Museums and visitor centres want a guide that meets people at the door, leads them through the rooms, points at exhibits and hands things over. Screens on stands are ignored, and staff are short. They need a wheeled humanoid service robot: a friendly figure of adult height with a head, two arms and hands that can gesture, press a lift button and hold a small object. It must also work low down, for children and low plinths.

It works indoors on hard floors at 10 to 35 °C, among people who touch it. No cable may hang where a child can pull it. Site staff must be able to change the battery while the robot stands. An attendant must be able to stop it at the robot and from a distance.

The maker sells direct to venues. It has a machine shop, sheet-metal work, plastics and electronics assembly, and regular suppliers of castings, forgings, extrusions, mouldings, printed parts, rubber, springs, gears and finishes.

| Need | Target or limit |
|---|---|
| Volume | 150 a year |
| Standing height | 1,450 to 1,850 mm |
| Footprint when travelling | at most 600 mm wide, 650 mm long |
| Mass with battery | at most 80 kg |
| Load in either hand, any arm position | 2 kg |
| Fingertip reach above floor | 150 to 1,750 mm |
| Push with a fingertip, sustained | 5 N |
| Travel speed, level | 1.5 m/s |
| Ramps | 1 in 12 |
| Running time | 4 h at 300 W average |
| Supply | 60 V nominal, separate charger |
| On a stop or power loss | body holds its pose; arms may sink, not drop |
| Room air | up to 35 °C |
| Safety standard | ISO 13482 |

---

## What the body has to do

Two cases set the sizes. One is an outstretched arm with 2 kg in the hand. The other is the whole upper body leaning out over a short base, which may be no longer than 650 mm.

I fix the shoulder at 1,354 mm and the arm at 643 mm from shoulder to fingertip. To touch 150 mm, the shoulder must come down below 793 mm.

## Getting down to a plinth

| Option | Result |
|---|---|
| Telescopic column | The waist must drop 561 mm, but only 452 mm is left above the chassis when it is down. It needs at least two moving stages and still cannot lean. Rejected. |
| Folding leg: ankle, knee, hip | Shank 400 mm, thigh 340 mm. At 85°, 150° and 90° the shoulder is at 766 mm. It also leans and bows. Chosen. |

The leg stands in a fork on the chassis. Each joint has its drive's output on one side and a 6805 idler bearing on the other, so the drive's own bearing does not take sideways tilting alone.

After a forward run the front castors trail, and the robot tips over them when the ankle carries about 74 kg × 9.81 × 0.207 m = 150 N m. The sprung wheels push up with 380 N behind them, so the rear castors lift sooner, at 150 − 380 × 0.127 = 102 N m. The column drive gives 2.4 × 100 × 0.8 = 192 N m continuously, so stability is the limit and not the motor. Its driver caps the peak at 300 N m. A 4 N m brake on the rotor holds 4 × 100 = 400 N m.

## Standing still without power

A two-wheeled balancing base is shorter, but it falls when stopped. Two driven hub wheels and four castors stand without power.

Six rigid contacts would lift the driven wheels at the foot of a ramp: 143 × 291 / 434 / 12 = 8 mm. Each wheel therefore slides on two linear ball bearings with 10 mm of travel each way.

Two springs of about 2.5 N/mm and the wheel's weight press it down with about 190 N on the level, and 150 N at 8 mm of droop. The ramp needs 74 × 9.81 / 12 = 60 N from the pair, so a friction coefficient of 0.3 is enough, with some left for rolling resistance. That is 2.5 N m a wheel, against 7 N m rated.

## Twenty drives, their cables inside

Belts or rods from motors in the chest would need openings at every joint. I put a hollow drive on each axis instead, and lead the cable through a tube that turns with the output. Four sizes and two variants cover twenty joints. The forearm variant has two output bearings and the waist variant a larger one, because a limb or the body hangs on them.

The arm drives have ratios of 36 and 64. At 36 the rotor feels 7.7 times lighter to someone pushing the arm than at 100.

Wrist and waist need more. A 2 kg load laid on the straight fingers of a level hand, 42 mm past the knuckles, asks about 5.1 N m of the wrist. A ratio of 49 would give 4.4, so it has 64, for 0.1 × 64 × 0.9 = 5.8 N m. With the body bowed flat and turned so that both arms reach out to one side, one of them loaded, the waist needs about 9.81 × (2 × 0.606 + 2 × (3.2 × 0.2 + 0.6 × 0.52)) = 31 N m. A ratio of 36 would give 22.7, so it has 55, for 0.7 × 55 × 0.9 = 35 N m. Both feel heavier to push for it. Their drivers cap the peaks at 12.3 and 68 N m, as much as the lower ratios would give, to spare the screws and pins on the outputs.

| Joint at full reach, 2 kg held in the palm | Needed, N m | Rated, N m |
|---|---|---|
| Shoulder: 9.81 × (2 × 0.543 + 3.2 × 0.2 + 0.6 × 0.52) | 20 | 22.7 |
| Elbow: 9.81 × (2 × 0.304 + 0.6 × 0.29 + 1.1 × 0.1) | 8.8 | 13.6 |
| Wrist pitch: 9.81 × (2 × 0.153 + 0.6 × 0.14 + 0.25 × 0.05) | 3.9 | 5.8 |

The arm, forearm and hand masses are estimates. The shoulder has the least in hand.

The arm drives have no brakes: one like the column's would add 13 mm to a shoulder drive that is 57 mm from output to foot. The boards at shoulder and elbow short the windings when power fails, so the arm sinks slowly. The wrist drives' small boards do not, so a loaded hand may drop at the wrist. They must be redrawn to short theirs too.

## Hands that press and hold

Tendons from the forearm would have to cross two wrist axes, where the tube's bore is only 5 mm. Twelve equal actuators sit in each hand instead: two in each finger, three in the thumb and one that swings the index finger.

A straight finger pushes 0.5 N m / 0.079 m = 6.3 N continuously. A 2 kg object hung on four fingers, 42 mm out, asks 20 × 0.042 / 4 = 0.21 N m of each knuckle. A fingertip pinch is for light things only.

With 2 wheels and 20 joints, that makes 46 driven axes.

## Pieces and how they are made

At 150 a year, milling and sintering suit the many different shapes. Only the base covers get moulds: they are wide, open shells that leave a mould in simple pulls.

| Pieces | Material | Process and what it asks |
|---|---|---|
| Chassis plate, 12 mm | steel S235 | Laser-cut. Its weight lies low, and the castors' M10 threads fit in its thickness. |
| Pedestals, leg frames, arm links, palm frames | aluminium 7075-T6 | Milled from several sides, with cutter radii in the pockets. |
| Waist saddle, chest ribs, neck deck, wheel carriers | aluminium 6061-T6 | Milled. |
| Drive housings and noses | aluminium 6061-T6 | Turned; the nose's bores in one chucking. |
| Output hubs, rotor shafts | aluminium 7075-T6 | Turned; hubs hard anodised for the seal's lip. |
| Cable tubes | stainless 304 | Drawn tube, ground. |
| Switch panel, apron, ankle well | aluminium 5052-H32 | Laser-cut and bent. |
| Base covers | PC-ABS | Moulded, 3 mm wall, 1° draft. |
| Upper covers, finger links, air duct, lidar stand | PA12 | Sintered; posts and lugs may point any way. |
| Boards | FR4 | Etched and reflowed. |

The shank is a milled channel with a 5 mm web and 8 mm flanges, closed by a 3 mm screwed plate. Over that length the closed box is about twenty times as stiff in twist as the open channel, which matters when the waist drive swings the arms.

Motors, reducers, bearings, seals, brakes, hub wheels, castors, battery, sensors and finger actuators are bought.

## Power, cables and stopping

A 16-cell-series pack of 22 Ah gives 16 × 3.7 × 22 = 1,302 Wh. With 5 % kept in reserve it runs 300 W for 4.1 h. Fully charged it stands at 67 V, and insulation and fuses are chosen for that.

A 6.5 mm harness climbs through the leg's hollow joints. In each column drive its cores curl round in a dish behind the board, which spreads the joint's turn over their length.

A mushroom button on the back and a radio stop work a two-channel relay. It asks for a quick stop, then cuts all drives and sets the five brakes 1 s later.

The computer's blower takes air through a duct from slots in the back. At an estimated 4 l/s, its 60 W warms the air by 60 / (1.2 × 1,005 × 0.004) = 12 K.

## Building and opening it

Every drive is built on the bench. The wheels and left pedestal go on the chassis, then the shank, right pedestal, electrics and base covers. Thigh, pelvis, chest and head follow. The arms come last and unplug at shoulder and elbow.

For the battery, six screws free the tail cover, the switch panel and the pack, which slides out backwards with the robot standing.

## Check against the brief

| Target | Verdict |
|---|---|
| 150 a year | not shown: the processes suit it, but the drives alone ask 20 × 5 × 150 = 15,000 turned or ground pieces a year, and the shop's machine hours must be worked out |
| Height | met, about 1,657 mm |
| Footprint | met, 519 × about 582 mm, arms hanging |
| Mass 80 kg | met, 70 kg |
| 2 kg in either hand | not yet shown, as the arm's masses are estimates: a load on the straight fingers takes 5.1 of the wrist's 5.8 N m and, with the body bowed flat and turned, 31 of the waist's 35; it also takes 21 of the shoulder's 22.7 N m, so the arm must be weighed, and the shoulder's ratio raised if that leaves too little |
| Reach | met: about 125 mm with the arm slanted clear of the base, and about 1,980 mm |
| Fingertip 5 N | met in the direction in which a finger bends, 6.3 N |
| 1.5 m/s | met, π × 0.165 × 200 / 60 = 1.73 m/s |
| Ramp 1 in 12 | met on torque, grip and wheel travel; tipping when it brakes on the way down has to be worked out |
| 4 h at 300 W | met when new and warm, 4.1 h; an aged pack will fall short, and one at 10 °C may; a larger one does not fit between the pedestals and under the ankle well, so each robot needs a second pack to change to, and the charger a lead that fits a pack's own plug, to charge the spare outside the robot; the venues must still be asked whether a change during the day suits them |
| 60 V supply | met, 16 × 3.7 = 59 V nominal, charger apart |
| Stop | partly missed: brakes hold leg and wheels, but the waist can turn while the body leans, the head may nod, and a loaded hand may drop at the wrist; arm sinking, estimated at 30° a second, to be tested |
| No cable to pull | partly missed: limbs and body carry theirs inside, but the sonars' lead runs open behind the apron, 45 mm above the floor, and the finger leads lie open on the palm side of the joints; both need covers |
| 35 °C room | to be tested with all drives working |
| ISO 13482 | to be tested |

Weak spots: the waist has no brake either, so it can turn slowly if power fails while the body leans. It needs a rotor brake of 1 N m, holding 55 N m, in a longer drive, and the neck pitch a friction ring. Freeing the leg's brakes by key lets the body sink, and can tip the robot; one person must steady the body by the shoulders while another holds the key, which springs back and sets the brakes when let go. The switch panel must be printed above the key with the call for two people, and the handbook must show where each one stands; neither is done yet. The sinking speed and the force on the helper are to be tested. The rear castors are only 184 mm apart, and nothing but the controller keeps a far reach within the tipping limit. A separate safety monitor must trip the stop before the rear castors lift; its margin for braking and a push has to be worked out.

Open, and not yet in the model that follows:

- Before release, for safety: tipping monitor, waist brake, head friction, wrist boards, print above the key and its page in the handbook, covers for the open leads.
- Before release, for 2 kg: the arm's weight.
- Before release, for 4 h: the second pack and the charger's lead for it.

design.py (build123d, millimetres) builds the pieces and their assembly, and ends with product, the parts list, where each made piece names the folder of its shop programs. Its other words: bodies: what moves as one, the first standing still; joins: how the copies of a body hold; joints: a tree, each at 0 in the pose drawn; stops: copies that meet at the end of a range; couples: gears, screws, belts and cables; rolls: how it runs on the floor; springs: their two ends; cables: drawn only; order: each copy with the way it comes from, and how far; show: about six seconds of the product at work; along: threaded on before the wire is fixed; yearly: how many are made in a year; spec: the ratings, loads, sizes and flows of such a product; drives: what moves each axis; tools: tool points with their payload. Part 1 of 5:

FILE: design.py
"""Wheeled humanoid service robot: 46 driven axes on a folding column. The robot faces -y; its left side is +x."""
import math
from bisect import bisect
from collections import defaultdict
from dataclasses import dataclass, replace
from functools import cache
from itertools import accumulate

from build123d import *


# ---------------------------------------------------------------- Skeleton
ANKLE_Y, ANKLE_Z = -25, 283
SHANK, THIGH, PELVIS = 400, 340, 77  # ankle to knee, knee to hip, hip to waist seam
SHOULDER_X, SHOULDER_Y, SHOULDER_Z = 165, 10, 254  # from the waist seam
NECK_Y, NECK_Z, NECK = 14, 338, 53  # face of the yaw drive from the waist seam; from there to the nodding axis
UPPER_ARM, FOREARM, WRIST = 240, 153, 54  # shoulder to elbow, to wrist pitch, to wrist swing
TRACK, AXLE_Y, WHEEL_D, WHEEL_W = 404, -105, 165, 48
CASTORS = [(145, -248), (-145, -248), (92, 186), (-92, 186)]

AXES = {"ankle": (7, 0, 85), "knee": (18, 0, 150), "hip": (11, -20, 90), "waist": (0, -90, 90),
        "neck yaw": (0, -60, 60), "neck pitch": (0, -25, 40),
        "shoulder pitch": (-3, -160, 160), "shoulder roll": (10, -10, 140), "arm yaw": (6, -140, 140), "elbow": (98, 0, 125),
        "forearm": (-10, -140, 140), "wrist pitch": (0, -60, 60), "wrist swing": (0, -45, 45),
        "index swing": (0, 0, 30), "knuckle": (20, 0, 110), "middle joint": (25, 0, 110),
        "thumb base": (25, 0, 105), "thumb knuckle": (30, -40, 90), "thumb tip": (35, 0, 90)}
RIGHT_POSE = {"shoulder roll": 14, "arm yaw": -2, "elbow": 96, "forearm": 5, "knuckle": 15, "thumb base": 14, "thumb knuckle": 60, "thumb tip": 20}

# ---------------------------------------------------------------- Screws and fits
# ISO 4762 by size: pitch, head diameter, key, clearance hole, counterbore
METRIC = {2: (0.4, 3.8, 1.5, 2.4, 4.2), 2.5: (0.45, 4.5, 2, 2.9, 5.2), 3: (0.5, 5.5, 2.5, 3.4, 6.2), 4: (0.7, 7, 3, 4.5, 8),
          5: (0.8, 8.5, 4, 5.5, 9.5), 6: (1, 10, 5, 6.6, 11), 8: (1.25, 13, 6, 9, 14)}
# Thread-forming screws by size: head diameter and height, pilot, clearance hole, well for the head, boss
FORMING = {2.2: (4.2, 1.8, 1.7, 2.6, 5, 7.4), 2.9: (5.5, 2.4, 2.3, 3.4, 6.5, 9.4), 3.5: (7, 2.6, 2.8, 4.2, 8, 11)}
SLIP, WIDE_SLIP = 0.04, 0.1  # play of a pilot in its bore, and of one over 90 across
PRESS, GRIP = 0.05, 0.01  # interference of a pressed bush, and of a bearing's inner ring
BOND, CLOSE = 0.05, 0.02  # play of a seat that is bonded with retaining compound, and of one that must run true
DOWEL = 6  # pressed into one piece, a close fit in the other
DOWEL_TIGHT = DOWEL - GRIP  # its seat in the chassis plate, which is open to the floor, so that every m6 pin grips
DIAMOND = (3.8, 2.2)  # half diagonals of the rhombus that a diamond pin's flats lie on
LEAD_IN = 0.3
NIP = 0.25  # left open between two pieces whose screws clamp a bearing ring; the ring is up to 0.12 under its width
SEAM, LUG_PLAY = 0.5, 0.2  # between two covers; between a cover's lug and the next cover
DRAFT, SHUT_OFF = 1, 3  # of the moulded covers; of their edges and recesses where the mould's halves shut on each other
SLOPE, LEAN = math.tan(math.radians(DRAFT)), math.tan(math.radians(SHUT_OFF))
X, Y, Z = Vector(1, 0, 0), Vector(0, 1, 0), Vector(0, 0, 1)
UP, DOWN = (Align.CENTER, Align.CENTER, Align.MIN), (Align.CENTER, Align.CENTER, Align.MAX)


# ---------------------------------------------------------------- Features used throughout
def seat(origin, axis, toward=None):
    """A frame whose z is axis and whose -y points toward."""
    axis = Vector(axis)
    toward = toward or (Y if abs(axis.Y) < 0.9 else Z)
    return Location(Plane(origin, x_dir=axis.cross(Vector(toward)), z_dir=axis))


def half_section(*corners):
    """The face to revolve about z: corners are (diameter, z) or (diameter, z, chamfer)."""
    spots, points = [Vector(c[0] / 2, 0, c[1]) for c in corners], []
    for k, (corner, here) in enumerate(zip(corners, spots)):
        near = (spots[k - 1], spots[(k + 1) % len(spots)])
        points += [here + (p - here).normalized() * corner[2] for p in near] if len(corner) > 2 else [here]
    return Face(Wire.make_polygon(points))


def outline(plane, *corners):
    """A face on plane: corners are (u, v) or (u, v, radius)."""
    face = Face(Wire.make_polygon([Vector(c[0], c[1]) for c in corners]))
    for u, v, radius in (c for c in corners if len(c) > 2):
        face = face.fillet_2d(radius, [face.vertices().sort_by_distance((u, v, 0))[0]])
    return plane * face


def paddle(plane, *circles):
    """The outline that a band drawn round the circles (u, v, radius), taken anticlockwise, makes on plane."""
    touch, edges = [], []
    for (u0, v0, r0), (u1, v1, r1) in zip(circles, circles[1:] + circles[:1]):
        touch.append(math.atan2(v1 - v0, u1 - u0) - math.acos((r0 - r1) / math.hypot(u1 - u0, v1 - v0)))
    on = lambda c, a: Vector(c[0] + c[2] * math.cos(a), c[1] + c[2] * math.sin(a))
    for k, circle in enumerate(circles):
        start, sweep = touch[k - 1], (touch[k] - touch[k - 1]) % math.tau
        edges.append(Edge.make_three_point_arc(on(circle, start), on(circle, start + sweep / 2), on(circle, start + sweep)))
        edges.append(Edge.make_line(on(circle, touch[k]), on(circles[(k + 1) % len(circles)], touch[k])))
    return plane * Face(Wire(edges))


def block(x0, x1, y0, y1, z0, z1):
    (x0, x1), (y0, y1), (z0, z1) = sorted((x0, x1)), sorted((y0, y1)), sorted((z0, z1))
    return Solid.make_box(x1 - x0, y1 - y0, z1 - z0, Plane((x0, y0, z0)))


def rod(d, start, axis, length):
    return Solid.make_cylinder(d / 2, length, Plane(start, z_dir=axis))


def drill(d, depth):
    """A hole down from each current location."""
    Cylinder(d / 2, depth, align=DOWN, mode=Mode.SUBTRACT)


def tap(m, depth):
    """A blind thread down from each current location; its core hole runs three pitches further."""
    pitch = METRIC[m][0]
    drill(m, depth)
    drill(m - pitch, depth + 3 * pitch)


def tap_lead(m):
    """How far a blind thread runs past its screw."""
    return 2 * METRIC[m][0]


def ream(d, depth):
    """A blind dowel hole down from each current location; its drilled hole runs on past the reamer."""
    core, run_on = DOWEL - 0.2, 0.5
    drill(d, depth)
    drill(core, depth + run_on)
    with Locations((0, 0, -depth - run_on)):
        Cone(0, core / 2, 0.3 * core, align=DOWN, mode=Mode.SUBTRACT)


def lead_in(d):
    """A chamfer at the mouth of a bore that runs down from each current location."""
    Cone(d / 2 - LEAD_IN, d / 2 + LEAD_IN, 2 * LEAD_IN, align=DOWN, mode=Mode.SUBTRACT)


def circle_of(pcd, count, z=0, start=None):
    """Frames on a bolt circle; none lies on -y, where the cable leaves."""
    start = 90 + 180 / count if start is None else start
    return [Rot(0, 0, start + k * 360 / count) * Pos(pcd / 2, 0, z) for k in range(count)]


def threads(m, frames, depth, pitch=None):
    """The tapped holes of a bought unit, down from each frame."""
    return [{"male": False, "d": m, "pitch": pitch or METRIC[m][0], "from": xyz(f.position), "to": xyz((f * Pos(0, 0, -depth)).position)} for f in frames]


def xyz(vector):
    return [round(v, 4) + 0 for v in Vector(vector)]


def way(frame, local=Z):
    """A direction of that frame, in the frame's parent."""
    return (frame * Pos(Vector(local))).position - frame.position


# ---------------------------------------------------------------- Standard parts
def make_cap_screw(m, length):
    pitch, head, key, *_ = METRIC[m]
    with BuildPart() as screw:
        revolve(half_section((0, m), (head, m, m / 12), (head, 0), (m, 0), (m, -length, pitch * 0.6), (0, -length)), Axis.Z)
        with BuildSketch(Plane.XY.offset(m)):
            RegularPolygon(key / 2, 6, major_radius=False)
        extrude(amount=-0.55 * m, mode=Mode.SUBTRACT)
    return screw.part


def make_forming_screw(d, length):
    head, high, *_ = FORMING[d]
    with BuildPart() as screw:
        revolve(half_section((0, high), (head, high, 0.35 * high), (head, 0), (d, 0), (d, 0.8 * d - length), (0.2 * d, -length), (0, -length)), Axis.Z)
        with BuildSketch(Plane.XY.offset(high)):
            Rectangle(0.55 * head, 0.13 * head)
            Rectangle(0.13 * head, 0.55 * head)
        extrude(amount=-0.6 * high, mode=Mode.SUBTRACT)
    return screw.part


def make_ring(bore, outside, width):
    """A bearing ring, seal, magnet, bush or spring, standing on z = 0."""
    with BuildPart() as ring:
        Cylinder(outside / 2, width, align=UP)
        Hole(bore / 2)
    return ring.part


def make_seal(shaft, bore, width):
    return make_ring(shaft, bore + SEAL_GRIP, width)


def make_dowel(length):
    with BuildPart() as pin:
        revolve(half_section((0, 0), (DOWEL, 0, 0.6), (DOWEL, length, 0.6), (0, length)), Axis.Z)
    return pin.part


def make_diamond_pin(length, head):
    """A dowel whose head, from z = 0, bears only on two lands across x."""
    with BuildPart() as pin:
        revolve(half_section((0, 0), (DOWEL - CLOSE / 2, 0, 0.6), (DOWEL - CLOSE / 2, head), (DOWEL, head), (DOWEL, length, 0.6), (0, length)), Axis.Z)
        with BuildSketch():
            Circle(DOWEL)
            Polygon((DIAMOND[0], 0), (0, DIAMOND[1]), (-DIAMOND[0], 0), (0, -DIAMOND[1]), align=None, mode=Mode.SUBTRACT)
        extrude(amount=head, mode=Mode.SUBTRACT)
    return pin.part


def make_nut(m, flats, high):
    with BuildPart() as nut:
        with BuildSketch():
            RegularPolygon(flats / 2, 6, major_radius=False)
            Circle(m / 2, mode=Mode.SUBTRACT)
        extrude(amount=high)
    return nut.part


# ---------------------------------------------------------------- The lists that the assembly and the product are made from
PIECES, MAKERS, PLACES, BODIES = {}, {}, defaultdict(list), defaultdict(list, base=[])
JOINS, JOINTS, COUPLES, DRIVES, STOPS, SPRINGS, CABLES, TOOLS = ([] for _ in range(8))
ALLOY, PLATE_ALLOY, NYLON, MOULDED = "aluminium 7075-T6", "aluminium 6061-T6", "PA12", "PC-ABS"
WHITE, BLACK, ANODISED, BRIGHT = "#f2f3f5 paint", "#17191d paint", "black anodised aluminium", "aluminium"


def made(name, maker, material, finish, **more):
    MAKERS[name], PIECES[name] = cache(maker), {"folder": name.lower().replace(" ", "_"), "material": material, "finish": finish, **more}


def bought(name, maker, sold_as, material=None, finish=None, grams=None, **more):
    told = {"material": material, "finish": finish, "grams": grams}
    MAKERS[name], PIECES[name] = maker, {"bought": sold_as, **{k: v for k, v in told.items() if v}, **more}


def put(name, frame, link):
    """Places one copy on a link, and gives its name."""
    PLACES[name].append(frame)
    BODIES[link].append(copy := f"{name}-{len(PLACES[name])}")
    return copy


def copies(name):
    shape = MAKERS[name]()
    return [shape.moved(frame) for frame in PLACES[name]]


def step(what, direction=None, travel=80):
    what = [what] if isinstance(what, str) else list(what)
    return {"put": what} if direction is None else {"put": what, "from": xyz(direction), "travel": travel}


def group(name, steps, direction, travel=120):
    return [{"group": name, "steps": steps}, step("@" + name, direction, travel)]


def screws(m, length, frames, link):
    """The step that drives a screw down from each frame: a cap screw, or a thread-forming one by its size."""
    if m in FORMING:
        bought(name := f"Cover screw {m}x{length}", lambda: make_forming_screw(m, length), f"TAPPING {m}x{length}")
    else:
        bought(name := f"Screw M{m}x{length}", lambda: make_cap_screw(m, length), f"ISO4762 M{m}x{length}")
    return step([put(name, frame, link) for frame in frames], way(frames[0]), length + 2)


def dowels(length, frames, link, holder):
    """The step that presses a dowel into holder, down from each frame."""
    bought(name := f"Dowel {DOWEL}x{length}", lambda: make_dowel(length), f"ISO2338 {DOWEL}x{length}")
    pins = [put(name, frame * Pos(0, 0, -length), link) for frame in frames]
    JOINS.extend([pin, holder, "press"] for pin in pins)
    return step(pins, way(frames[0]), length + 2)


def bearing(name, sold_as, size, grams):
    bore, outside, width = size
    ring = (outside - bore) * 0.33
    bought(f"{name} inner ring", lambda: make_ring(bore, bore + ring, width), sold_as, "bearing steel", "ground steel", round(0.4 * grams, 1))
    bought(f"{name} outer ring", lambda: make_ring(bore + ring + 0.1, outside, width), sold_as, "bearing steel", "ground steel", round(0.6 * grams, 1))


def hinge(name, on, moves, frame, axis=Z, **more):
    JOINTS.append({"name": name, "type": "hinge", "on": on, "moves": moves, "at": xyz(frame.position), "axis": xyz(way(frame, axis)), **more})


def turned(name, on, moves, frame, axis, kind=None, angle=None):
    drawn, low, high = AXES[kind or name]
    drawn = angle if angle is not None else RIGHT_POSE.get(kind, drawn) if name.startswith("right") else drawn
    hinge(name, on, moves, frame, axis, range=[low - drawn, high - drawn])
    return frame * Location((0, 0, 0), tuple(axis), drawn)


# ---------------------------------------------------------------- Joint drives, in four sizes and two variants
# z = 0 is the output face, and the drive lies below it: nose with seal and crossed roller bearing, planetary reducer,
# frameless motor, brake, two encoders, driver board. The cable runs through a tube that turns with the output.
# The rotor's encoder is optical and the output's magnetic, so that neither reads the other. A seal in the rotor shaft's tail and sealed bearings keep the grease from them.
@dataclass(frozen=True)
class Drive:
    name: str
    od: float
    motor: tuple  # stator diameter, stack, end windings, stator bore, rotor bore, rim
    torque: tuple  # of the motor: rated and peak N m, rpm
    ratio: int
    gear: float  # width of the reducer
    roller: tuple  # output bearing: bore, outside, width
    lip: tuple  # shaft seal: bore, outside, width
    ball: tuple  # rotor bearings: bore, outside, width
    tube: tuple  # cable tube as sold: bore, outside
    case_bolts: tuple  # size, count, circle, length, depth in the housing
    out_bolts: tuple  # size, count, circle, length
    out_plate: float  # the link's thickness on the output
    pilot: float
    pin: float
    foot_bolts: tuple  # size, count, circle, length
    foot_plate: float  # the link's thickness on the foot
    spigot: float
    recess: float
    grams: tuple  # stator, rotor, reducer, output bearing, rotor bearing
    disc: float  # the rotor's code disc
    plugs: tuple  # on the board: where the rail and the CAN pair come in; they leave at the mirrored places
    core: float  # over each of the rail's two cores
    carrier: float  # its thickness, in which the output's bolts hold
    register: float  # height of the reducer's rim, which centres the nose
    nest: float = 0  # by how much the rear rotor bearing stands in among the end windings
    brake: float = 0  # its width
    efficiency: float = 0.9  # of the reducer
    limit: float = math.inf  # the most that the driver lets the output give, N m
    rings: int = 1  # output bearings, side by side
    base: "Drive" = None  # the size that a variant takes its pieces from,
    own: tuple = ()  # but for these

    def owner(self, piece):
        return self.base if self.base and not piece.startswith(self.own) else self

    z_roller = property(lambda d: -d.lip[2] - 1)
    z_carrier = property(lambda d: d.z_roller - d.rings * d.roller[2])
    z_gear = property(lambda d: d.z_carrier - 0.5)
    z_housing = property(lambda d: d.z_gear - d.gear)
    z_nose = property(lambda d: d.z_housing - d.case_bolts[4] + d.case_bolts[3])
    z_stack = property(lambda d: d.z_housing - 0.7 - d.motor[2] - d.motor[1])
    z_floor = property(lambda d: d.z_stack - d.motor[2] - 0.8)
    z_rear_ball = property(lambda d: d.z_floor + d.nest)
    z_recess = property(lambda d: d.z_rear_ball - d.ball[2] - 1)
    z_ledge = property(lambda d: d.z_recess - d.brake - 3.2)
    z_foot = property(lambda d: d.z_floor - 4.5 if d.brake else d.z_recess - 4.5)
    z_end = property(lambda d: d.z_ledge - 7 if d.brake else d.z_foot - SPIGOT_HIGH)
    z_planets = property(lambda d: d.z_housing + max(GEAR_WALL, d.ball[2] - d.motor[2] + 1.8) + 0.3)
    z_washer = property(lambda d: d.z_planets - 0.6 - WAVE)
    z_front_ball = property(lambda d: d.z_washer - d.ball[2])
    sun = property(lambda d: d.z_carrier - d.carrier - 0.3 - d.z_planets)
    board_circle = property(lambda d: d.recess - (7 if d.brake else 5))
    foot_grip = property(lambda d: d.foot_plate - d.foot_bolts[0])
    foot_d = property(lambda d: d.foot_bolts[2] + METRIC[d.foot_bolts[0]][4] + 1.8)
    sun_d = property(lambda d: d.ball[0] + 4)
    ring_d = property(lambda d: d.motor[0] - 1)
    register_d = property(lambda d: max(d.ring_d, d.roller[1] + 3))
    presser = property(lambda d: round(0.4 * d.carrier, 1))  # the reducer's wall behind the output bearing
    boss_d = property(lambda d: d.ball[1] + 3)  # round each rotor bearing
    coil_room = property(lambda d: d.motor[0] - 2 * d.motor[5] + 1)
    play = property(lambda d: WIDE_SLIP if d.brake else SLIP)  # of its large pilots
    z_tail = property(lambda d: d.z_recess - d.brake - 0.3 - DISC_HUB)
    z_tube = property(lambda d: d.z_tail - MAGNET_GAP - MAGNET_T)
    z_tube_seat = property(lambda d: d.z_roller - 1)
    z_hub = property(lambda d: d.z_carrier - d.carrier + 0.5)
    tube_d = property(lambda d: d.tube[1] - 2 * TUBE_STOCK)  # as ground
    carrier_bore = property(lambda d: d.tube[1] + 3)
    ledge = property(lambda d: d.recess - (14 if d.brake else 9))
    flat = property(lambda d: d.ball[0] / 2 - (1 if d.brake else 0.5))  # from the rotor shaft's axis
    mouth = property(lambda d: d.pilot - 2)  # of the output hub


SPIGOT_HIGH, GEAR_WALL, AIR_GAP, BOARD_T = 1.5, 1.2, 0.5, 1.2
DISC_HUB, DISC_T, MAGNET_T, MAGNET_CAP = 1.5, 0.5, 2.6, 0.8  # the code disc's hub and sheet; the output's magnet, and its cap on the tube's end
MAGNET_GAP, TUBE_STOCK, TUBE_SEAL = 0.8, 0.1, (1, 1.6)  # from that magnet to the rotor shaft; what is ground off the tube, a side; wall and width of the seal on it
SEAL_GRIP = 0.08  # by how much a seal is larger than its seat; its lip is drawn as it sits on the shaft
OVERHANG, ROTOR_FLANGE = 0.5, 0.8  # of the rotor's magnets past the stack; the flange that they stop on
WAVE = 0.6  # working height of the wave washer in front of the floating rotor bearing
BRAKE_D, BRAKE_CIRCLE, BRAKE_DISC, BRAKE_AIR = 66, 58, (50, 4, 2), 0.2  # the disc: diameter, thickness, depth in the brake; the gap at each face when released
BRAKE_HUB, FELT = (31, 6, 1, 0.1), (29, 35, 2.5)  # the hub's hexagon: across flats, length, depth in the brake, the disc's play on it; the dust ring on the hub's round tail
CAP_T, CAP_SHOULDER, CAP_CIRCLE, IDLER = 2.5, 5.8, 90, (25, 37, 7)
CAP_DISH, CAP_BORE, LINER_T = (76, 4.3), 19, 0.5  # the room for the harness: diameter, depth past the housing's end; the liner on its floor
LEAD_ANGLES, BOARD_ANGLES = (60, 90, 120), (0, 180)
THERMISTOR_ANGLE, THERMISTOR_PITCH = 150, 1.4
# On the column drive's board: the brake's plug underneath, and the circle and angles of the holes for the rail, in and out
BRAKE_PLUG, RAIL_CIRCLE, RAIL_ANGLES = (0, -24), 62, (72, 84, 96, 108)
TRUNK, RAIL_CORE, SIGNALS = 6.5, 2.9, 3.4  # the column's harness; each of its two AWG 12 cores; its bundle of thin pairs
CURL_RADII, CURL_CLIP = (24.5, 29, 33.5), (16, 3.6, 5, 4.5)  # of these three behind the board; their clip: angle, height of the cores over the board, its length and pitch
IDLER_SEAT = IDLER[1] - 0.02
WRIST_DRIVE = Drive("Wrist", 46, (38, 6, 4, 24, 17, 1.5), (0.1, 0.28, 5000), 64, 11, (20, 31, 5), (23, 29, 2.5), (10, 15, 3), (5, 6),
                    (2, 4, 42, 20, 3.5), (2.5, 4, 15, 16), 4, 10, 2, (2, 4, 40.5, 6), 4, 34.5, 32.5, (41, 12, 75, 15, 1.4), 21, ((3.3, 11), (9.5, 6.3)), 1.4, 4.3, 2.5, limit=12.3)
# The elbow's output bearing bears a tilting moment of 85 N m (C0 4.6 kN) and the shoulder's 139 N m (C0 5.9 kN): twice the peak of the drive that lies across it.
ELBOW_DRIVE = Drive("Elbow", 59, (50, 14, 4, 35, 26, 2), (0.42, 1.2, 4000), 36, 13, (30, 46, 8), (33, 39, 2.5), (12, 18, 4), (7, 8),
                    (2.5, 4, 54.5, 25, 4.5), (3, 6, 22, 20), 5, 14, 3, (2.5, 6, 53, 8), 4.5, 46, 44, (105, 38, 150, 40, 3), 23, ((5.3, 13.4), (13.6, 9.6)), 1.8, 5.3, 3, nest=3)
SHOULDER_DRIVE = Drive("Shoulder", 69, (60, 13, 4.5, 43, 33, 2), (0.7, 2.1, 3500), 36, 15, (40, 56, 8), (43, 49, 2.5), (15, 21, 4), (9, 10),
                       (2.5, 6, 64.5, 30, 6.5), (4, 6, 30, 22), 6, 18, 4, (3, 6, 62, 8), 5, 54, 52, (150, 55, 250, 50, 3.5), 26, ((5.3, 17.4), (13.6, 14.5)), 1.8, 6.3, 3, nest=3)
COLUMN_DRIVE = Drive("Column", 120, (100, 15, 6, 75, 62, 2.5), (2.4, 6.7, 1700), 100, 24, (60, 90, 13), (68, 82, 5.5), (25, 37, 7), (15, 18),
                     (5, 8, 110, 45, 9), (6, 8, 46, 40), 10, 30, 6, (5, 8, 108, 16), 10, 96, 84, (505, 177, 1150, 300, 21), 36, (None, (21, 24)), RAIL_CORE, 11.3, 4,
                     brake=13, efficiency=0.8, limit=300)
# The forearm hangs on the end of a wrist drive and bends it: that one has two output bearings. The waist's carries the whole upper body (C0 10 kN, 270 N m).
# The drivers of wrist and waist, whose ratios are higher, cap the peak to spare the screws and pins on the output.
LONG_NOSE = ("bearing nose", "output hub", "cable tube", "reducer carrier")
FOREARM_DRIVE = replace(WRIST_DRIVE, name="Forearm", rings=2, out_bolts=(2.5, 4, 15, 21), base=WRIST_DRIVE, own=LONG_NOSE)
WAIST_DRIVE = replace(SHOULDER_DRIVE, name="Waist", od=80, ratio=55, limit=68, roller=(40, 65, 10), lip=(46, 56, 2.5), case_bolts=(3, 8, 74, 30, 6), out_bolts=(4, 6, 30, 25), foot_bolts=(4, 8, 64, 10),
                      foot_plate=8, grams=(150, 55, 390, 150, 3.5), base=SHOULDER_DRIVE, own=(*LONG_NOSE, "motor housing", "reducer", "output bearing", "seal"))
DRIVE_SIZES = (WRIST_DRIVE, ELBOW_DRIVE, SHOULDER_DRIVE, COLUMN_DRIVE, FOREARM_DRIVE, WAIST_DRIVE)
IDLER_Z = COLUMN_DRIVE.z_end - CAP_T - CAP_SHOULDER - IDLER[2]  # outer face of the idler bearing


def case_frames(d, z):
    return circle_of(d.case_bolts[2], d.case_bolts[1], z, start=0)


def out_frames(d, z):
    return circle_of(d.out_bolts[2], d.out_bolts[1], z)


def foot_frames(d, z):
    """Seen from behind the drive."""
    return [f * Rot(180, 0, 0) for f in circle_of(d.foot_bolts[2], d.foot_bolts[1], z)]


def rear_frames(circle, angles, z):
    return [Rot(0, 0, a) * Pos(circle / 2, 0, z) * Rot(180, 0, 0) for a in angles]


def thermistor_leads(d, z):
    return [rear_frames(d.board_circle, [THERMISTOR_ANGLE], z)[0] * Pos(0, s * THERMISTOR_PITCH / 2, 0) for s in (-1, 1)]


def winding_trough(d):
    """The room for the end windings, round the boss of a nested rear bearing."""
    return rod(d.coil_room, (0, 0, d.z_floor), Z, d.nest) - rod(d.boss_d, (0, 0, d.z_floor), Z, d.nest)


def make_motor_housing(d):
    stator, ledge, spigot = d.motor[0], d.ledge, d.spigot - d.play
    with BuildPart() as housing:
        revolve(half_section((stator + BOND, d.z_housing, LEAD_IN), (d.od, d.z_housing), (d.od, d.z_foot, LEAD_IN), (spigot, d.z_foot),
                             (spigot, d.z_end, LEAD_IN), (d.recess, d.z_end), (d.recess, d.z_ledge), (ledge, d.z_ledge), (ledge, d.z_recess),
                             (d.ball[1] - 1.5, d.z_recess), (d.ball[1] - 1.5, d.z_recess + 1), (d.ball[1] + CLOSE, d.z_recess + 1), (d.ball[1] + CLOSE, d.z_rear_ball, LEAD_IN),
                             (d.coil_room, d.z_rear_ball), (d.coil_room, d.z_stack), (stator + BOND, d.z_stack)), Axis.Z)
        if d.nest:
            add(winding_trough(d), mode=Mode.SUBTRACT)
        with Locations(*case_frames(d, d.z_housing)):
            tap(d.case_bolts[0], d.case_bolts[4] + tap_lead(d.case_bolts[0]))
        with Locations(*foot_frames(d, d.z_foot)):
            tap(d.foot_bolts[0], d.foot_bolts[3] - d.foot_grip + tap_lead(d.foot_bolts[0]))
        with Locations(*rear_frames(d.board_circle, (*LEAD_ANGLES, THERMISTOR_ANGLE), d.z_ledge)):  # leads of the phases and the thermistor
            drill(4.2 if d.brake else 2.4, d.z_floor - d.z_ledge)
        with Locations(*rear_frames(d.board_circle, BOARD_ANGLES, d.z_ledge)):
            drill(2, d.z_floor - d.z_ledge) if d.nest else tap(2, 4.6)
        if d.brake:
            with Locations(*rear_frames(BRAKE_CIRCLE, (30, 150, 270), d.z_recess)):
                drill(3, d.z_floor - d.z_recess)
            with Locations(*rear_frames(CAP_CIRCLE, (45, 135, 225, 315), d.z_end)):
                tap(3, 6.5)
            with BuildSketch(Plane.XY.offset(d.z_end)):  # the cable leaves for the link here
                with Locations((0, -d.recess / 2 - 2)):
                    Rectangle(10, 20)
            extrude(amount=d.z_recess - d.z_end, mode=Mode.SUBTRACT)
    return housing.part


def make_bearing_nose(d):
    """Its sleeve stands in the reducer's rim. Its screws draw it onto the output bearing's outer ring, so its faces stay clear of the reducer."""
    m, _, circle, *_ = d.case_bolts
    boss, sleeve, bore, end = circle - METRIC[m][1] - 0.7, d.register_d - d.play, d.roller[1] + CLOSE, d.z_gear + NIP
    with BuildPart() as nose:
        revolve(half_section((d.lip[1], -0.5, LEAD_IN), (boss, -0.5, LEAD_IN), (boss, d.z_nose), (d.od, d.z_nose, LEAD_IN), (d.od, end + d.register), (sleeve, end + d.register),
                             (sleeve, end, LEAD_IN), (bore, end, LEAD_IN), (bore, d.z_roller), (d.lip[1], d.z_roller)), Axis.Z)
        with Locations(*case_frames(d, d.z_nose)):
            drill(METRIC[m][3], d.gear)
    return nose.part


def make_output_hub(d):
    """Its rear spigot centres the planet carrier, which clamps the bearing's inner ring, and gives the tube a long seat; the seal slides on over a cone of 20 degrees."""
    cone, spigot, tube_seat, shoulder, back = round(0.44 * d.lip[2], 1), d.carrier_bore - CLOSE, d.tube_d + CLOSE, d.tube[0] + 0.2, d.z_carrier + NIP
    with BuildPart() as hub:
        revolve(half_section((d.mouth, SPIGOT_HIGH), (d.pilot - SLIP, SPIGOT_HIGH, LEAD_IN), (d.pilot - SLIP, 0), (d.lip[0] - round(2 * cone * math.tan(math.radians(20)), 1), 0), (d.lip[0], -cone),
                             (d.lip[0], d.z_roller), (d.roller[0] + GRIP, d.z_roller), (d.roller[0] + GRIP, back, LEAD_IN), (spigot, back), (spigot, d.z_hub, LEAD_IN),
                             (tube_seat, d.z_hub, LEAD_IN), (tube_seat, d.z_tube_seat), (shoulder, d.z_tube_seat), (shoulder, d.z_roller), (d.mouth, d.z_roller)), Axis.Z)
        with Locations(*out_frames(d, 0)):
            drill(METRIC[d.out_bolts[0]][3], -d.z_carrier)
        with Locations((0, d.out_bolts[2] / 2, 0)):
            drill(d.pin + 0.02, -d.z_carrier)
    return hub.part


def make_cable_tube(d):
    """Ground outside and to length: it is the tube seal's track, and places the output's magnet."""
    return make_ring(d.tube[0], d.tube_d, d.z_tube_seat - d.z_tube)


def make_cable_grommet(d):
    """It lines the hub's mouth; its lip has the tube's bore, and keeps the cores off the hub's shoulder."""
    bore, high, lip = d.mouth - (2 if d.mouth > 10 else 1), SPIGOT_HIGH - d.z_roller, 1
    with BuildPart() as grommet:
        revolve(half_section((d.tube[0], 0), (d.mouth - BOND, 0), (d.mouth - BOND, high), (bore, high), (bore, lip), (d.tube[0], lip, 0.5)), Axis.Z)
    return grommet.part


def make_code_disc(d):
    """Its tracks face the board."""
    with BuildPart() as disc:
        revolve(half_section((d.ball[0] + GRIP + CLOSE, 0), (d.ball[0] + 2, 0), (d.ball[0] + 2, DISC_HUB - DISC_T), (d.disc, DISC_HUB - DISC_T), (d.disc, DISC_HUB), (d.ball[0] + GRIP + CLOSE, DISC_HUB)), Axis.Z)
    return disc.part


def make_output_magnet(d):
    """Its cap stops on the tube's end, and rounds the mouth for the cores."""
    bore, outside = d.tube
    with BuildPart() as magnet:
        revolve(half_section((d.tube_d + CLOSE, MAGNET_T), (outside + 3, MAGNET_T), (outside + 3, -MAGNET_CAP), (bore, -MAGNET_CAP), (bore, 0), (d.tube_d + CLOSE, 0)), Axis.Z)
        fillet(magnet.edges().filter_by(GeomType.CIRCLE).group_by(Axis.Z)[0].sort_by(SortBy.RADIUS)[0], 0.6)
    return magnet.part


def shaft_flats(d):
    """The corners of what is milled off the rotor shaft, under the sun gear and under the brake's hub."""
    spans = [(d.z_planets, d.z_planets + d.sun), (d.z_tail, d.z_recess - BRAKE_HUB[2])][:1 + bool(d.brake)]
    return [(-d.ball[0] / 2, d.ball[0] / 2, -d.ball[0] / 2 - 0.5, -d.flat, *span) for span in spans]


def flatted_bore(d, low, high):
    """A bore with the rotor shaft's flat."""
    return rod(d.ball[0] + GRIP + BOND, (0, 0, low), Z, high - low) - block(-20, 20, -d.flat - BOND / 2, -20, low, high)


def make_reducer_sun(d):
    with BuildPart() as sun:
        Cylinder(d.sun_d / 2, d.sun, align=UP)
        add(flatted_bore(d, 0, d.sun), mode=Mode.SUBTRACT)
    return sun.part


def make_rotor_shaft(d):
    journal, drum, neck, bore, seal = d.ball[0] + GRIP, d.motor[4] - BOND, d.ball[0] + 1.5, d.tube[1] + 1, d.tube_d + 2 * TUBE_SEAL[0]
    top, tail, back, front, sunk = d.z_planets + d.sun, d.z_tail, d.z_stack - OVERHANG, d.z_front_ball - 0.6, d.z_tail + TUBE_SEAL[1] + 0.2
    with BuildPart() as shaft:
        revolve(half_section((bore, top), (journal, top, LEAD_IN), (journal, d.z_front_ball), (neck, d.z_front_ball), (neck, front),
                             (drum, front, LEAD_IN), (drum, back), (drum + 2, back), (drum + 2, back - ROTOR_FLANGE), (neck, back - ROTOR_FLANGE),
                             (neck, d.z_rear_ball), (journal, d.z_rear_ball), (journal, tail, LEAD_IN), (seal, tail, 0.2), (seal, sunk), (bore, sunk)), Axis.Z)
        add([block(*corners) for corners in shaft_flats(d)], mode=Mode.SUBTRACT)
    return shaft.part


def make_idler_cap():
    """Its dish holds the curl of the harness."""
    d, (dish, deep) = COLUMN_DRIVE, CAP_DISH
    face, floor, shoulder = d.z_end - CAP_T, d.z_end - deep, IDLER_Z + IDLER[2]
    with BuildPart() as cap:
        revolve(half_section((dish, d.z_end + 1, 0.5), (d.recess - SLIP, d.z_end + 1, LEAD_IN), (d.recess - SLIP, d.z_end), (d.spigot - 0.5, d.z_end), (d.spigot - 0.5, face, 0.5),
                             (dish + 7, face), (dish + 5, shoulder + 1), (IDLER[0] + 3, shoulder + 1), (IDLER[0] + 3, shoulder), (IDLER[0] - 0.02, shoulder),
                             (IDLER[0] - 0.02, IDLER_Z, 0.5), (CAP_BORE, IDLER_Z), (CAP_BORE, floor, 0.5), (dish, floor)), Axis.Z)
        with Locations(*rear_frames(CAP_CIRCLE, (45, 135, 225, 315), face)):
            drill(METRIC[3][3], CAP_T)
    return cap.part


def make_cap_liner():
    with BuildPart() as liner:
        Cylinder(CAP_DISH[0] / 2 - 1, LINER_T, align=UP)
    return liner.part


def make_harness_clip():
    """Stands on the board; the three cores pass it along y."""
    _, height, length, pitch = CURL_CLIP
    with BuildPart() as clip:
        Box(3 * pitch + 1, length, height + 1.5, align=UP)
        add([rod(core, (k * pitch, -length / 2, height), Y, length) for k, core in enumerate((RAIL_CORE, RAIL_CORE, SIGNALS), -1)], mode=Mode.SUBTRACT)
        add([block(k * pitch - 1, k * pitch + 1, -length, length, height, 2 * height) for k in (-1, 0, 1)], mode=Mode.SUBTRACT)
    return clip.part


def make_stator(d):
    outside, stack, ends, bore, _, rim = d.motor
    low, high, coil = d.z_stack, d.z_stack + stack, outside - 2 * rim
    with BuildPart() as stator:
        revolve(half_section((bore, low), (bore + 1.5, low), (bore + 1.5, low - ends, 0.6), (coil, low - ends, 1), (coil, low), (outside, low), (outside, high),
                             (coil, high), (coil, high + ends, 1), (bore + 1.5, high + ends, 0.6), (bore + 1.5, high), (bore, high)), Axis.Z)
        with Locations(*rear_frames(d.board_circle, LEAD_ANGLES, d.z_ledge - BOARD_T - 0.5)):  # phase leads, soldered into the board
            Cylinder(1 if d.brake else 0.5, low - 1 - d.z_ledge + BOARD_T + 0.5, align=DOWN)
        with Locations(*thermistor_leads(d, d.z_ledge - BOARD_T - 0.5)):
            Cylinder(0.2, low - 1 - d.z_ledge + BOARD_T + 0.5, align=DOWN)
    return stator.part


def make_reducer_ring(d):
    """The lip on its wall presses on the output bearing's outer ring."""
    boss, inner, lip, rim = d.boss_d, d.z_gear - d.presser, d.roller[1] - 0.5, d.z_gear + d.register
    with BuildPart() as ring:
        revolve(half_section((d.lip[1] - 1, d.z_carrier), (lip, d.z_carrier), (lip, d.z_gear), (d.register_d, d.z_gear), (d.register_d, rim, LEAD_IN), (d.od, rim), (d.od, d.z_housing),
                             (d.motor[0], d.z_housing), (d.motor[0], d.z_housing - 1.5), (d.motor[0] - 2, d.z_housing - 1.5), (d.motor[0] - 2, d.z_housing),
                             (boss, d.z_housing), (boss, d.z_front_ball + 0.6), (d.ball[1] + CLOSE, d.z_front_ball + 0.6, LEAD_IN), (d.ball[1] + CLOSE, d.z_washer + WAVE),
                             (d.ball[1] - 1.5, d.z_washer + WAVE), (d.ball[1] - 1.5, d.z_planets - 0.3), (d.ring_d, d.z_planets - 0.3),
                             (d.ring_d, inner), (d.lip[1] - 1, inner)), Axis.Z)
        with Locations(*case_frames(d, rim)):
            drill(METRIC[d.case_bolts[0]][3], d.gear + d.register)
    return ring.part


def make_reducer_carrier(d):
    top, back = d.z_gear - d.presser - 0.3, d.z_carrier - d.carrier
    with BuildPart() as carrier:
        revolve(half_section((d.carrier_bore, d.z_carrier, LEAD_IN), (d.lip[0], d.z_carrier), (d.lip[0], top), (d.ring_d - 1, top), (d.ring_d - 1, back), (d.carrier_bore, back)), Axis.Z)
        with Locations(*out_frames(d, d.z_carrier)):
            drill(d.out_bolts[0], d.carrier)
        with Locations(*circle_of((d.ring_d + d.sun_d) / 2, 3, back, start=90)):
            Cylinder((d.ring_d - d.sun_d) / 4 - 0.1, back - d.z_planets, align=DOWN)
        with Locations((0, d.out_bolts[2] / 2, d.z_carrier)):  # the drive pin clocks hub and link
            Cylinder(d.pin / 2, d.out_plate - 1 - d.z_carrier, align=UP)
    return carrier.part


def make_brake_hub():
    """z = 0 is the brake's face on the housing, as for its other parts."""
    d, (flats, length, depth, _) = COLUMN_DRIVE, BRAKE_HUB
    with BuildPart() as hub:
        with BuildSketch(Plane.XY.offset(-depth)):
            RegularPolygon(flats / 2, 6, major_radius=False)
        extrude(amount=-length)
        add(rod(FELT[0], (0, 0, -depth), -Z, d.brake - depth - 0.2))
        add(flatted_bore(d, -d.brake, 0), mode=Mode.SUBTRACT)
    return hub.part


def make_brake_disc():
    """It slides on the hub's hexagon, so that the springs clamp both its faces and put no thrust on the shaft."""
    outside, thick, depth = BRAKE_DISC
    with BuildPart() as disc:
        with BuildSketch(Plane.XY.offset(-depth)):
            Circle(outside / 2)
            RegularPolygon((BRAKE_HUB[0] + BRAKE_HUB[3]) / 2, 6, major_radius=False, mode=Mode.SUBTRACT)
        extrude(amount=-thick)
    return disc.part


def make_brake_body():
    d, (outside, thick, depth) = COLUMN_DRIVE, BRAKE_DISC
    front, rear, bore, past_hub, felt = BRAKE_AIR - depth, -BRAKE_AIR - depth - thick, BRAKE_HUB[0] + 6, -BRAKE_HUB[1] - BRAKE_HUB[2] - 1, FELT[2] - d.brake
    with BuildPart() as brake:
        revolve(half_section((bore, 0), (BRAKE_D, 0), (BRAKE_D, -d.brake), (FELT[1], -d.brake), (FELT[1], felt), (FELT[0] + 1, felt), (FELT[0] + 1, past_hub), (bore, past_hub),
                             (bore, rear), (outside + 1, rear), (outside + 1, front), (bore, front)), Axis.Z)
        with Locations(*rear_frames(BRAKE_CIRCLE, (30, 150, 270), -d.brake)):
            drill(METRIC[3][3], d.brake)
            drill(METRIC[3][4], 3)
    return brake.part


def make_driver_board(d):
    with BuildPart() as board:
        Cylinder(d.recess / 2 - 0.2, BOARD_T, align=UP)
        Hole(d.tube[1] / 2 + 2)
        with Locations(*[Rot(0, 0, -a) * Pos(d.board_circle / 2, 0, BOARD_T) for a in BOARD_ANGLES]):
            drill(2.2, BOARD_T)
        with Locations(*[Rot(0, 0, -a) * Pos(d.board_circle / 2, 0, BOARD_T) for a in LEAD_ANGLES]):
            drill(2.2 if d.brake else 1.2, BOARD_T)
        with Locations(*[Rot(180, 0, 0) * f for f in thermistor_leads(d, -BOARD_T)]):
            drill(0.6, BOARD_T)
    return board.part


def list_drive_pieces(d):
    stator, rotor, gears, roller, ball = d.grams

    def listed(kind, piece, *told, **more):
        if d.owner(piece) is d:
            kind(f"{d.name} {piece}", *told, **more)

    listed(made, "motor housing", lambda: make_motor_housing(d), PLATE_ALLOY, ANODISED)
    listed(made, "bearing nose", lambda: make_bearing_nose(d), PLATE_ALLOY, ANODISED)
    listed(made, "output hub", lambda: make_output_hub(d), ALLOY, "grey hard anodised aluminium")  # for the seal's lip
    listed(made, "rotor shaft", lambda: make_rotor_shaft(d), ALLOY, BRIGHT)
    listed(made, "cable tube", lambda: make_cable_tube(d), "stainless steel 304", "stainless steel")
    listed(made, "driver board", lambda: make_driver_board(d), "FR4", "green")
    motor = f"frameless torque motor {d.motor[0]} x {d.motor[1]}, 60 V, {d.torque[0]} N m, peak {d.torque[1]} N m, with thermistor"
    listed(bought, "stator", lambda: make_stator(d), motor, "laminated steel and copper", "copper", stator)
    listed(bought, "rotor", lambda: make_ring(d.motor[4], d.motor[3] - 2 * AIR_GAP, d.motor[1] + 2 * OVERHANG), motor, "steel ring with neodymium magnets", "nickel", rotor)
    reducer = f"compound planetary reducer {d.od}, hollow, {d.ratio} to 1"
    listed(bought, "reducer ring", lambda: make_reducer_ring(d), reducer, "alloy steel", "grey steel", round(0.53 * gears))
    listed(bought, "reducer carrier", lambda: make_reducer_carrier(d), reducer, "alloy steel", "bright steel", round(0.45 * gears),
           threads=threads(d.out_bolts[0], out_frames(d, d.z_carrier), d.carrier))
    listed(bought, "reducer sun", lambda: make_reducer_sun(d), reducer, "alloy steel", "bright steel", round(0.05 * d.sun_d * d.sun, 1))
    listed(bearing, "output bearing", "crossed roller bearing {} x {} x {}".format(*d.roller), d.roller, roller)
    listed(bearing, "rotor bearing", "thin section ball bearing {} x {} x {}, greased, with two seals".format(*d.ball), d.ball, ball)
    washer = (d.ball[1] - 2.8, d.ball[1] - 0.3)  # it bears on the outer ring alone
    listed(bought, "wave washer", lambda: make_ring(*washer, WAVE), f"wave spring washer for a bearing, {washer[1]:g} x {washer[0]:g} x 0.15, free height 1.4, {d.ball[0]} N at {WAVE}",
           "spring steel", "bright steel", round(0.005 * d.ball[1], 2), flexible=True)
    listed(bought, "seal", lambda: make_seal(*d.lip), "slim shaft seal {} x {} x {}, made to size".format(*d.lip), "rubber NBR", "black rubber")
    tube_seal = (d.tube_d, d.tube_d + 2 * TUBE_SEAL[0], TUBE_SEAL[1])
    listed(bought, "tube seal", lambda: make_seal(*tube_seal), "spring-loaded PTFE lip seal {:g} x {:g} x {:g}, made to size".format(*tube_seal), "PTFE", "black plastic")
    listed(bought, "cable grommet", lambda: make_cable_grommet(d), f"nylon sleeve grommet with a lip, {d.tube[0]:g} x {d.mouth:g} x {SPIGOT_HIGH - d.z_roller:g}", "PA6", "white plastic")
    listed(bought, "rotor encoder ring", lambda: make_code_disc(d), f"reflective absolute code disc {d.disc} on a hub, bore {d.ball[0]}", "aluminium", "chrome", round(0.0012 * d.disc ** 2, 1))
    listed(bought, "output encoder ring", lambda: make_output_magnet(d), f"encoder ring magnet, diametral, bore {d.tube_d:g}, in a nylon cap", "sintered neodymium", "dark grey", round(0.13 * d.tube[1], 1))


for size in DRIVE_SIZES:
    list_drive_pieces(size)
made("Idler cap", make_idler_cap, ALLOY, BRIGHT)
BRAKE = "spring-applied brake, slim, 4 N m, 24 V 8 W, 66 x 13, its disc floating on a hexagon hub of bore 25"
bought("Brake body", make_brake_body, BRAKE, "mild steel S235", "zinc steel", 220)
bought("Brake disc", make_brake_disc, BRAKE, "steel with a lining on each face", "black linings", 20)
bought("Brake hub", make_brake_hub, BRAKE, "steel", "bright steel", 24)
bought("Brake dust ring", lambda: make_ring(*FELT), "felt ring {} x {} x {}, self-adhesive".format(*FELT), "felt", "grey felt", 0.3)
bought("Cap liner", make_cap_liner, f"self-adhesive nylon slide film, disc {CAP_DISH[0] - 2} x {LINER_T}", "PA6", "white plastic")
bought("Harness clip", make_harness_clip, "cable clip for three cores, bonded", "PA6", "white plastic")
bearing("Idler bearing", "BEARING 6805", IDLER, 21)


def drive(d, joint, case, case_link, out, out_link, speed):
    """One drive: its housing at the frame case, its output at the frame out. Gives the steps that build it on the bench."""
    rotor, z = f"{joint} rotor", way(case)

    def place(frame, link):
        """A piece without a height of its own is drawn in its owner's frame, whose nose may be shorter."""
        return lambda piece, at=None: put(f"{d.owner(piece).name} {piece}", frame * Pos(0, 0, d.z_gear - d.owner(piece).z_gear if at is None else at), link)

    fixed, fast, slow = place(case, case_link), place(case, rotor), place(out, out_link)
    on_case = lambda frames: [case * f for f in frames]
    housing, stator, ring, nose = fixed("motor housing"), fixed("stator"), fixed("reducer ring"), fixed("bearing nose")
    shaft, magnets, sun = fast("rotor shaft"), fast("rotor", d.z_stack - OVERHANG), fast("reducer sun", d.z_planets)
    rear, front = ([fixed("rotor bearing outer ring", at), fast("rotor bearing inner ring", at)] for at in (d.z_recess + 1, d.z_front_ball))
    rollers = [[fixed("output bearing outer ring", at), slow("output bearing inner ring", at)] for at in (d.z_roller - (k + 1) * d.roller[2] for k in range(d.rings))]
    carrier, hub, tube, seal = slow("reducer carrier"), slow("output hub"), slow("cable tube", d.z_tube), fixed("seal", -0.6 - d.lip[2])
    rotor_ring, output_ring, grommet = fast("rotor encoder ring", d.z_tail), slow("output encoder ring", d.z_tube), slow("cable grommet", d.z_roller)
    tube_seal = fast("tube seal", d.z_tail + 0.2)
    board_seat = case * Pos(0, 0, d.z_ledge) * Rot(180, 0, 0)
    board = put(f"{d.owner('driver board').name} driver board", board_seat, case_link)
    JOINS.extend([[stator, housing, "glue"], [magnets, shaft, "glue"], [rotor_ring, shaft, "glue"], [output_ring, tube, "glue"], [sun, shaft, "glue"],
                  [rear[1], shaft, "press"], [front[1], shaft, "press"], *([inner, hub, "press"] for _, inner in rollers), [tube, hub, "glue"], [seal, nose, "press"],
                  *([outer, nose, "glue"] for outer, _ in rollers), [tube_seal, shaft, "press"], [rear[0], housing, "glue"], [grommet, hub, "glue"], [stator, board, "solder"]])
    far = d.od + 40
    steps = [step(housing), step(stator, z, far),
             *group(rotor, [step(shaft), step(magnets, z, far), step(front, z, far), step(rear, -z, far)], z, far),
             step(fixed("wave washer", d.z_washer), z, far), step([ring, carrier, sun], z, far),
             *group(f"{joint} output", [step(nose), *(step(pair, -z, far) for pair in rollers), step(hub, z, far), step(seal, z, far), step(tube, -z, far), step(grommet, z, far)], z, far),
             screws(d.case_bolts[0], d.case_bolts[3], on_case(case_frames(d, d.z_nose)), case_link), step(tube_seal, -z, far)]
    if d.brake:
        at = case * Pos(0, 0, d.z_recess)
        body, disc, brake_hub = put("Brake body", at, case_link), put("Brake disc", at, rotor), put("Brake hub", at, rotor)
        felt = put("Brake dust ring", at * Pos(0, 0, -d.brake), case_link)
        JOINS.extend([[brake_hub, shaft, "glue"], [felt, body, "glue"]])
        steps += [step([body, disc, brake_hub], -z, far), step(felt, -z, far),
                  screws(3, 16, on_case(rear_frames(BRAKE_CIRCLE, (30, 150, 270), d.z_recess - d.brake + 3)), case_link)]
    steps += [step(rotor_ring, -z, far), step(output_ring, -z, far), step(board, -z, far),
              screws(2, 5, on_case(rear_frames(d.board_circle, BOARD_ANGLES, d.z_ledge - BOARD_T)), case_link)]
    if d.brake:
        clip = put("Harness clip", board_seat * Rot(0, 0, CURL_CLIP[0]) * Pos(CURL_RADII[1], 0, BOARD_T), case_link)
        cap, liner = put("Idler cap", case, case_link), put("Cap liner", case * Pos(0, 0, d.z_end - CAP_DISH[1]), case_link)
        JOINS.extend([[clip, board, "glue"], [liner, cap, "glue"]])
        steps += [step(clip, -z, 20), *group(f"{joint} cap", [step(cap), step(liner, z, 20)], -z, far),
                  screws(3, 8, on_case(rear_frames(CAP_CIRCLE, (45, 135, 225, 315), d.z_end - CAP_T)), case_link)]
        board_leads(case_link, board_seat)
    elif d is not WAIST_DRIVE:
        service_curl(d, case_link, board_seat)
    driven = next(j for j in JOINTS if j["name"] == joint)
    sense = math.copysign(1, z.dot(Vector(*driven["axis"]))) * (1 if driven["moves"] == out_link else -1)
    hinge(rotor, case_link, rotor, case)
    COUPLES.append({"follows": rotor, "drive": joint, "ratio": sense * d.ratio, "between": [sun, carrier], "unit": True})
    rated, peak = (round(min(t * d.ratio * d.efficiency, d.limit), 1) for t in d.torque[:2])
    DRIVES.append({"joint": joint, "by": [stator, magnets], "rated": rated, "peak": peak, "speed": speed, "brake": bool(d.brake)})
    return steps


def bolt_output(d, out, link, extra=0):
    """extra: by how much the link is thicker than usual."""
    return screws(d.out_bolts[0], d.out_bolts[3] + extra, [out * f for f in out_frames(d, d.out_plate + extra)], link)


def flange_grommet(d, out, link, extra, holder):
    """It lines the bore of a thick flange, through which the cable runs on."""
    size = (d.mouth, d.pilot, d.out_plate + extra - SPIGOT_HIGH)
    bought(name := f"{d.owner('flange grommet').name} flange grommet", lambda: make_ring(size[0], size[1] - BOND, size[2]), "nylon sleeve grommet {:g} x {:g} x {:g}".format(*size), "PA6", "white plastic")
    JOINS.append([grommet := put(name, out * Pos(0, 0, SPIGOT_HIGH), link), holder, "glue"])
    return step(grommet, way(out), size[2] + 2)

def bolt_foot(d, case, link, shelf=0):
    """The heads are sunk in the link, or stand on a shelf of that thickness."""
    m, _, _, length = d.foot_bolts
    return screws(m, SHELF_SCREW[m] if shelf else length, [case * f for f in foot_frames(d, d.z_foot - (shelf or d.foot_grip))], link)


def output_holes(d, frame, slot=0, width=None, chamfered=True, extra=0, sunk=False):
    """Pilot bore, bolt circle, pin hole and cable slot of a link that lies on the drive's output. sunk: the heads lie in a recess as deep as its extra thickness."""
    thick = d.out_plate + extra
    with Locations(frame * Pos(0, 0, thick)):
        drill(d.pilot, thick)
        if sunk:
            drill(d.out_bolts[2] + round(METRIC[d.out_bolts[0]][4]), extra)
        with Locations(*out_frames(d, 0)):
            drill(METRIC[d.out_bolts[0]][3], thick)
        with Locations((0, d.out_bolts[2] / 2, 0)):
            drill(d.pin + 0.02, thick)
    if chamfered:
        with Locations(frame * Rot(180, 0, 0)):
            lead_in(d.pilot)
    cable_slot(frame, slot, width or (8.5 if d.brake else 4.5), thick)


def foot_holes(d, frame, slot=0, thick=None, width=None, sunk=True):
    """Spigot bore, counterbored bolt circle and cable slot of a link that carries the drive's housing."""
    m, thick = d.foot_bolts[0], thick or d.foot_plate
    with Locations(frame * Pos(0, 0, d.z_foot)):
        drill(d.spigot, thick)
        lead_in(d.spigot)
    with Locations(*[frame * f for f in foot_frames(d, d.z_foot - thick)]):
        drill(METRIC[m][3], thick)
        if sunk:
            drill(METRIC[m][4], thick - d.foot_grip)
    cable_slot(frame * Pos(0, 0, d.z_foot - thick), slot, width or (10.5 if d.brake else 4.5), thick)


def cable_slot(frame, length, width, depth):
    if length:
        extrude(paddle(Plane(frame), (0, 0, width / 2), (0, -length, width / 2)), depth, dir=way(frame), mode=Mode.SUBTRACT)


def cable(d, *stops, finish="black rubber"):
    """A cable along the corners (link, point), each rounded to three diameters. A corner's link holds the cable there."""
    points, through = [Vector(p) for _, p in stops], []
    heading = [(b - a).normalized() for a, b in zip(points, points[1:])]
    for k, ((link, _), p) in enumerate(zip(stops, points)):
        before, after = heading[max(k - 1, 0)], heading[min(k, len(heading) - 1)]
        lead = 3.05 * d * math.tan(math.radians(before.get_angle(after)) / 2)
        for spot, along in ((p - before * lead, before), (p + after * lead, after)) if lead > 0.3 else ((p, after),):
            through.append([link, xyz(spot), xyz(along)])
    CABLES.append({"d": d, "finish": finish, "through": through})


def on(link, frame, *points):
    return [(link, (frame * Pos(*p)).position) for p in points]


def through_tube(d, case, case_link, out, out_link, rise=None):
    """From where the cores part for the board, through the cable tube, to the corner above the output."""
    return on(case_link, case, (0, 0, d.z_recess if d.brake else d.z_tube - MAGNET_CAP - 0.5)) + on(out_link, out, (0, 0, rise or (6.3 if d.brake else SLOT_RUN)))


def service_curl(d, link, board):
    """The cores lie loose in the tube, and curl round behind the board to their plugs: the joint's turn spreads over all that length."""
    r, above = 0.3 * d.recess, BOARD_T + (3.2 if d.recess < 40 else 3.7)
    for s, (x, y), size, colour in zip((1, -1), d.plugs, (d.core, 1.2), ("red", "black")):
        cable(size, *on(link, board, (0, -1, above), (0, -r, above), (s * r, -r, above), (s * r, 0, above), (s * x, y, BOARD_T + 2.9)), finish=f"{colour} rubber")


def board_leads(link, board):
    """In a column drive's tube the harness parts into its three cores. They curl round in the cap's dish, which takes up the joint's turn,
    and a clip on the board keeps that from their ends. The rail's cores are soldered in on the bench; the brake's lead lies under the board."""
    d, (clip, height, *_) = COLUMN_DRIVE, CURL_CLIP
    above, (x, y), curl = BOARD_T + height, d.plugs[1], d.z_ledge - d.z_end + CAP_DISH[1] - LINER_T - SIGNALS / 2 - 0.3
    spot = lambda radius, angle, z: tuple((Rot(0, 0, angle) * Pos(radius, 0, z)).position)
    ends = [(spot(r - 2, angle - 24, above), spot(RAIL_CIRCLE / 2, angle, BOARD_T + 1.5)) for r, angle in zip(CURL_RADII, RAIL_ANGLES[1::-1])] + [((x + 5, y - 2, above),)]
    for radius, start, end, size, colour in zip(CURL_RADII, (180, 120, 60), ends, (RAIL_CORE, RAIL_CORE, SIGNALS), ("black", "red", "black")):
        turns = [spot(radius, angle, curl) for angle in range(start + 30, 341, 30)]
        straight = [tuple((Rot(0, 0, clip) * Pos(radius, along, above)).position) for along in (-5, 5)]
        cable(size, *on(link, board, spot(1.8, start, d.z_ledge - d.z_recess), spot(3.2, start, curl), spot(0.8 * radius, start, curl), *turns, *straight, *end), finish=f"{colour} rubber")
    cable(1.5, *on(link, board, (-x, y, BOARD_T + 2.5), (-2, 37, above - 0.5), (-1, 46.5, above - 0.5), (-1, 46.5, -6)))
    cable(1.2, *on(link, board, *((BRAKE_PLUG[0] + u, BRAKE_PLUG[1] + 3, z) for u, z in ((0, -1.2), (3, -1.2), (7, -3.1)))))


def from_board(d, case, link):
    """From the board's other plug into the slot of the link under the foot."""
    if d.brake:
        return on(link, case, (0, -39, d.z_ledge + 5), (0, -54, d.z_foot - 5.5))
    return on(link, case, (0, 3 - d.recess / 2, d.z_foot - BOARD_RUN))


BOARD_RUN, SLOT_RUN, SHELF_SCREW = 3.3, 4.2, {2: 10, 2.5: 12}  # height of a cable above the foot, and above the output; length of a foot screw through a shelf, by size


# ---------------------------------------------------------------- Sculpted bodies
def section(z, x0, x1, y0, y1, n_rear, n_front, mid):
    """The outline at height z, widest at y = mid. n: 2 an ellipse, 3 full, 7 nearly square."""
    x, half, edges = (x0 + x1) / 2, (x1 - x0) / 2, []
    for deep, power in ((y1 - mid, n_rear), (y0 - mid, n_front)):
        turns = [k * math.pi / 400 for k in range(401)]
        rise = [abs(math.sin(t)) ** (2 / power) if 0 < k < 400 else 0 for k, t in enumerate(turns)]
        fine = [(x + half * math.copysign(abs(math.cos(t)) ** (2 / power), math.cos(t)), mid + deep * r) for t, r in zip(turns, rise)]
        run = [0, *accumulate(math.dist(a, b) for a, b in zip(fine, fine[1:]))]
        spots = [(bisect(run, s := run[-1] * k / 12) - 1, s) for k in range(1, 12)]
        points = [fine[0], *([a + (b - a) * (s - run[i]) / (run[i + 1] - run[i]) for a, b in zip(fine[i], fine[i + 1])] for i, s in spots), fine[-1]]
        ways = [Vector(0, math.copysign(run[-1] / 12, sense * deep), 0) for sense in (1, -1)]
        edges.append(Edge.make_spline([Vector(*p, z) for p in points], ways, parameters=list(range(13)), scale=False))
    return Wire(edges)


def even(rows, count, measured=slice(1, 5)):
    """Rows at even steps, on curves that pass through the given ones and never overshoot them."""
    steps = [math.hypot(b[0] - a[0], max(abs(v - u) for u, v in zip(a[measured], b[measured]))) for a, b in zip(rows, rows[1:])]
    rates = [[(v - u) / h for u, v in zip(a, b)] for a, b, h in zip(rows, rows[1:], steps)]
    slopes = [rates[0], *([2 * p * q / (p + q) if p * q > 0 else 0 for p, q in zip(a, b)] for a, b in zip(rates, rates[1:])), rates[-1]]
    out = []
    for i in range(count):
        s, k = i * sum(steps) / (count - 1), 0
        while k < len(steps) - 1 and s > steps[k]:
            s, k = s - steps[k], k + 1
        t, h = s / steps[k], steps[k]
        out.append([(1 + 2 * t) * (1 - t) ** 2 * a + t * (1 - t) ** 2 * h * p + t * t * (3 - 2 * t) * b + t * t * (t - 1) * h * q
                    for a, b, p, q in zip(rows[k], rows[k + 1], slopes[k], slopes[k + 1])])
    return out


def rounded(row, depth, how):
    """Rows that close an end over depth: a "dome", or a barrel about "x" or "y" whose edges are as full as the section."""
    z, x0, x1, y0, y1, n_rear, n_front, mid = row
    x, out = (x0 + x1) / 2, []
    for f in (0.14, 0.25, 0.4, 0.55, 0.7, 0.8, 0.88, 0.94, 0.98, 1):
        full = lambda n: (1 - (1 - f * f) ** (n / 2)) ** (1 / n)
        fx, rear, front = {"dome": (f, f, f), "x": (full(max(n_rear, n_front)), f, f), "y": (f, full(n_rear), full(n_front))}[how]
        n = [2 + (p - 2) * (0.35 + 0.65 * f) for p in (n_rear, n_front)]
        out.append((z + depth * (1 - math.sqrt(1 - f * f)), x + (x0 - x) * fx, x + (x1 - x) * fx, mid + (y0 - mid) * front, mid + (y1 - mid) * rear, *n, mid))
    return out


@dataclass(frozen=True)
class Skin:
    """A smooth body along z through rows (z, x0, x1, y0, y1, n rear, n front, widest y). low, high: (depth, how) closes that end; None leaves it open."""
    rows: tuple
    wall: float
    low: tuple = None
    high: tuple = None

    @cache
    def body(self, depth=0):
        """The outer body, or what lies deeper than that share of the wall."""
        wall, rows = depth * self.wall, [(*r, 0)[:8] for r in self.rows]
        near = [(rows[max(k - 1, 0)], rows[min(k + 1, len(rows) - 1)]) for k in range(len(rows))]
        rows = [(r[0], *(r[i] + wall * math.hypot(1, (b[i] - a[i]) / (b[0] - a[0])) * (1 if i % 2 else -1) for i in range(1, 5)), *r[5:]) for r, (a, b) in zip(rows, near)]
        for sense, how in ((1, self.low), (-1, self.high)):
            first, *rest = rows[::sense]
            first = (first[0] + sense * (wall if how else -depth), *first[1:])
            rows = ((rounded(first, sense * (how[0] - wall), how[1]) if how else [first]) + rest)[::sense]
        count = min(max(round((rows[-1][0] - rows[0][0]) / 14) + 6 * (bool(self.low) + bool(self.high)), 14), 44)
        return Solid.make_loft([section(*r) for r in even(rows, count)])
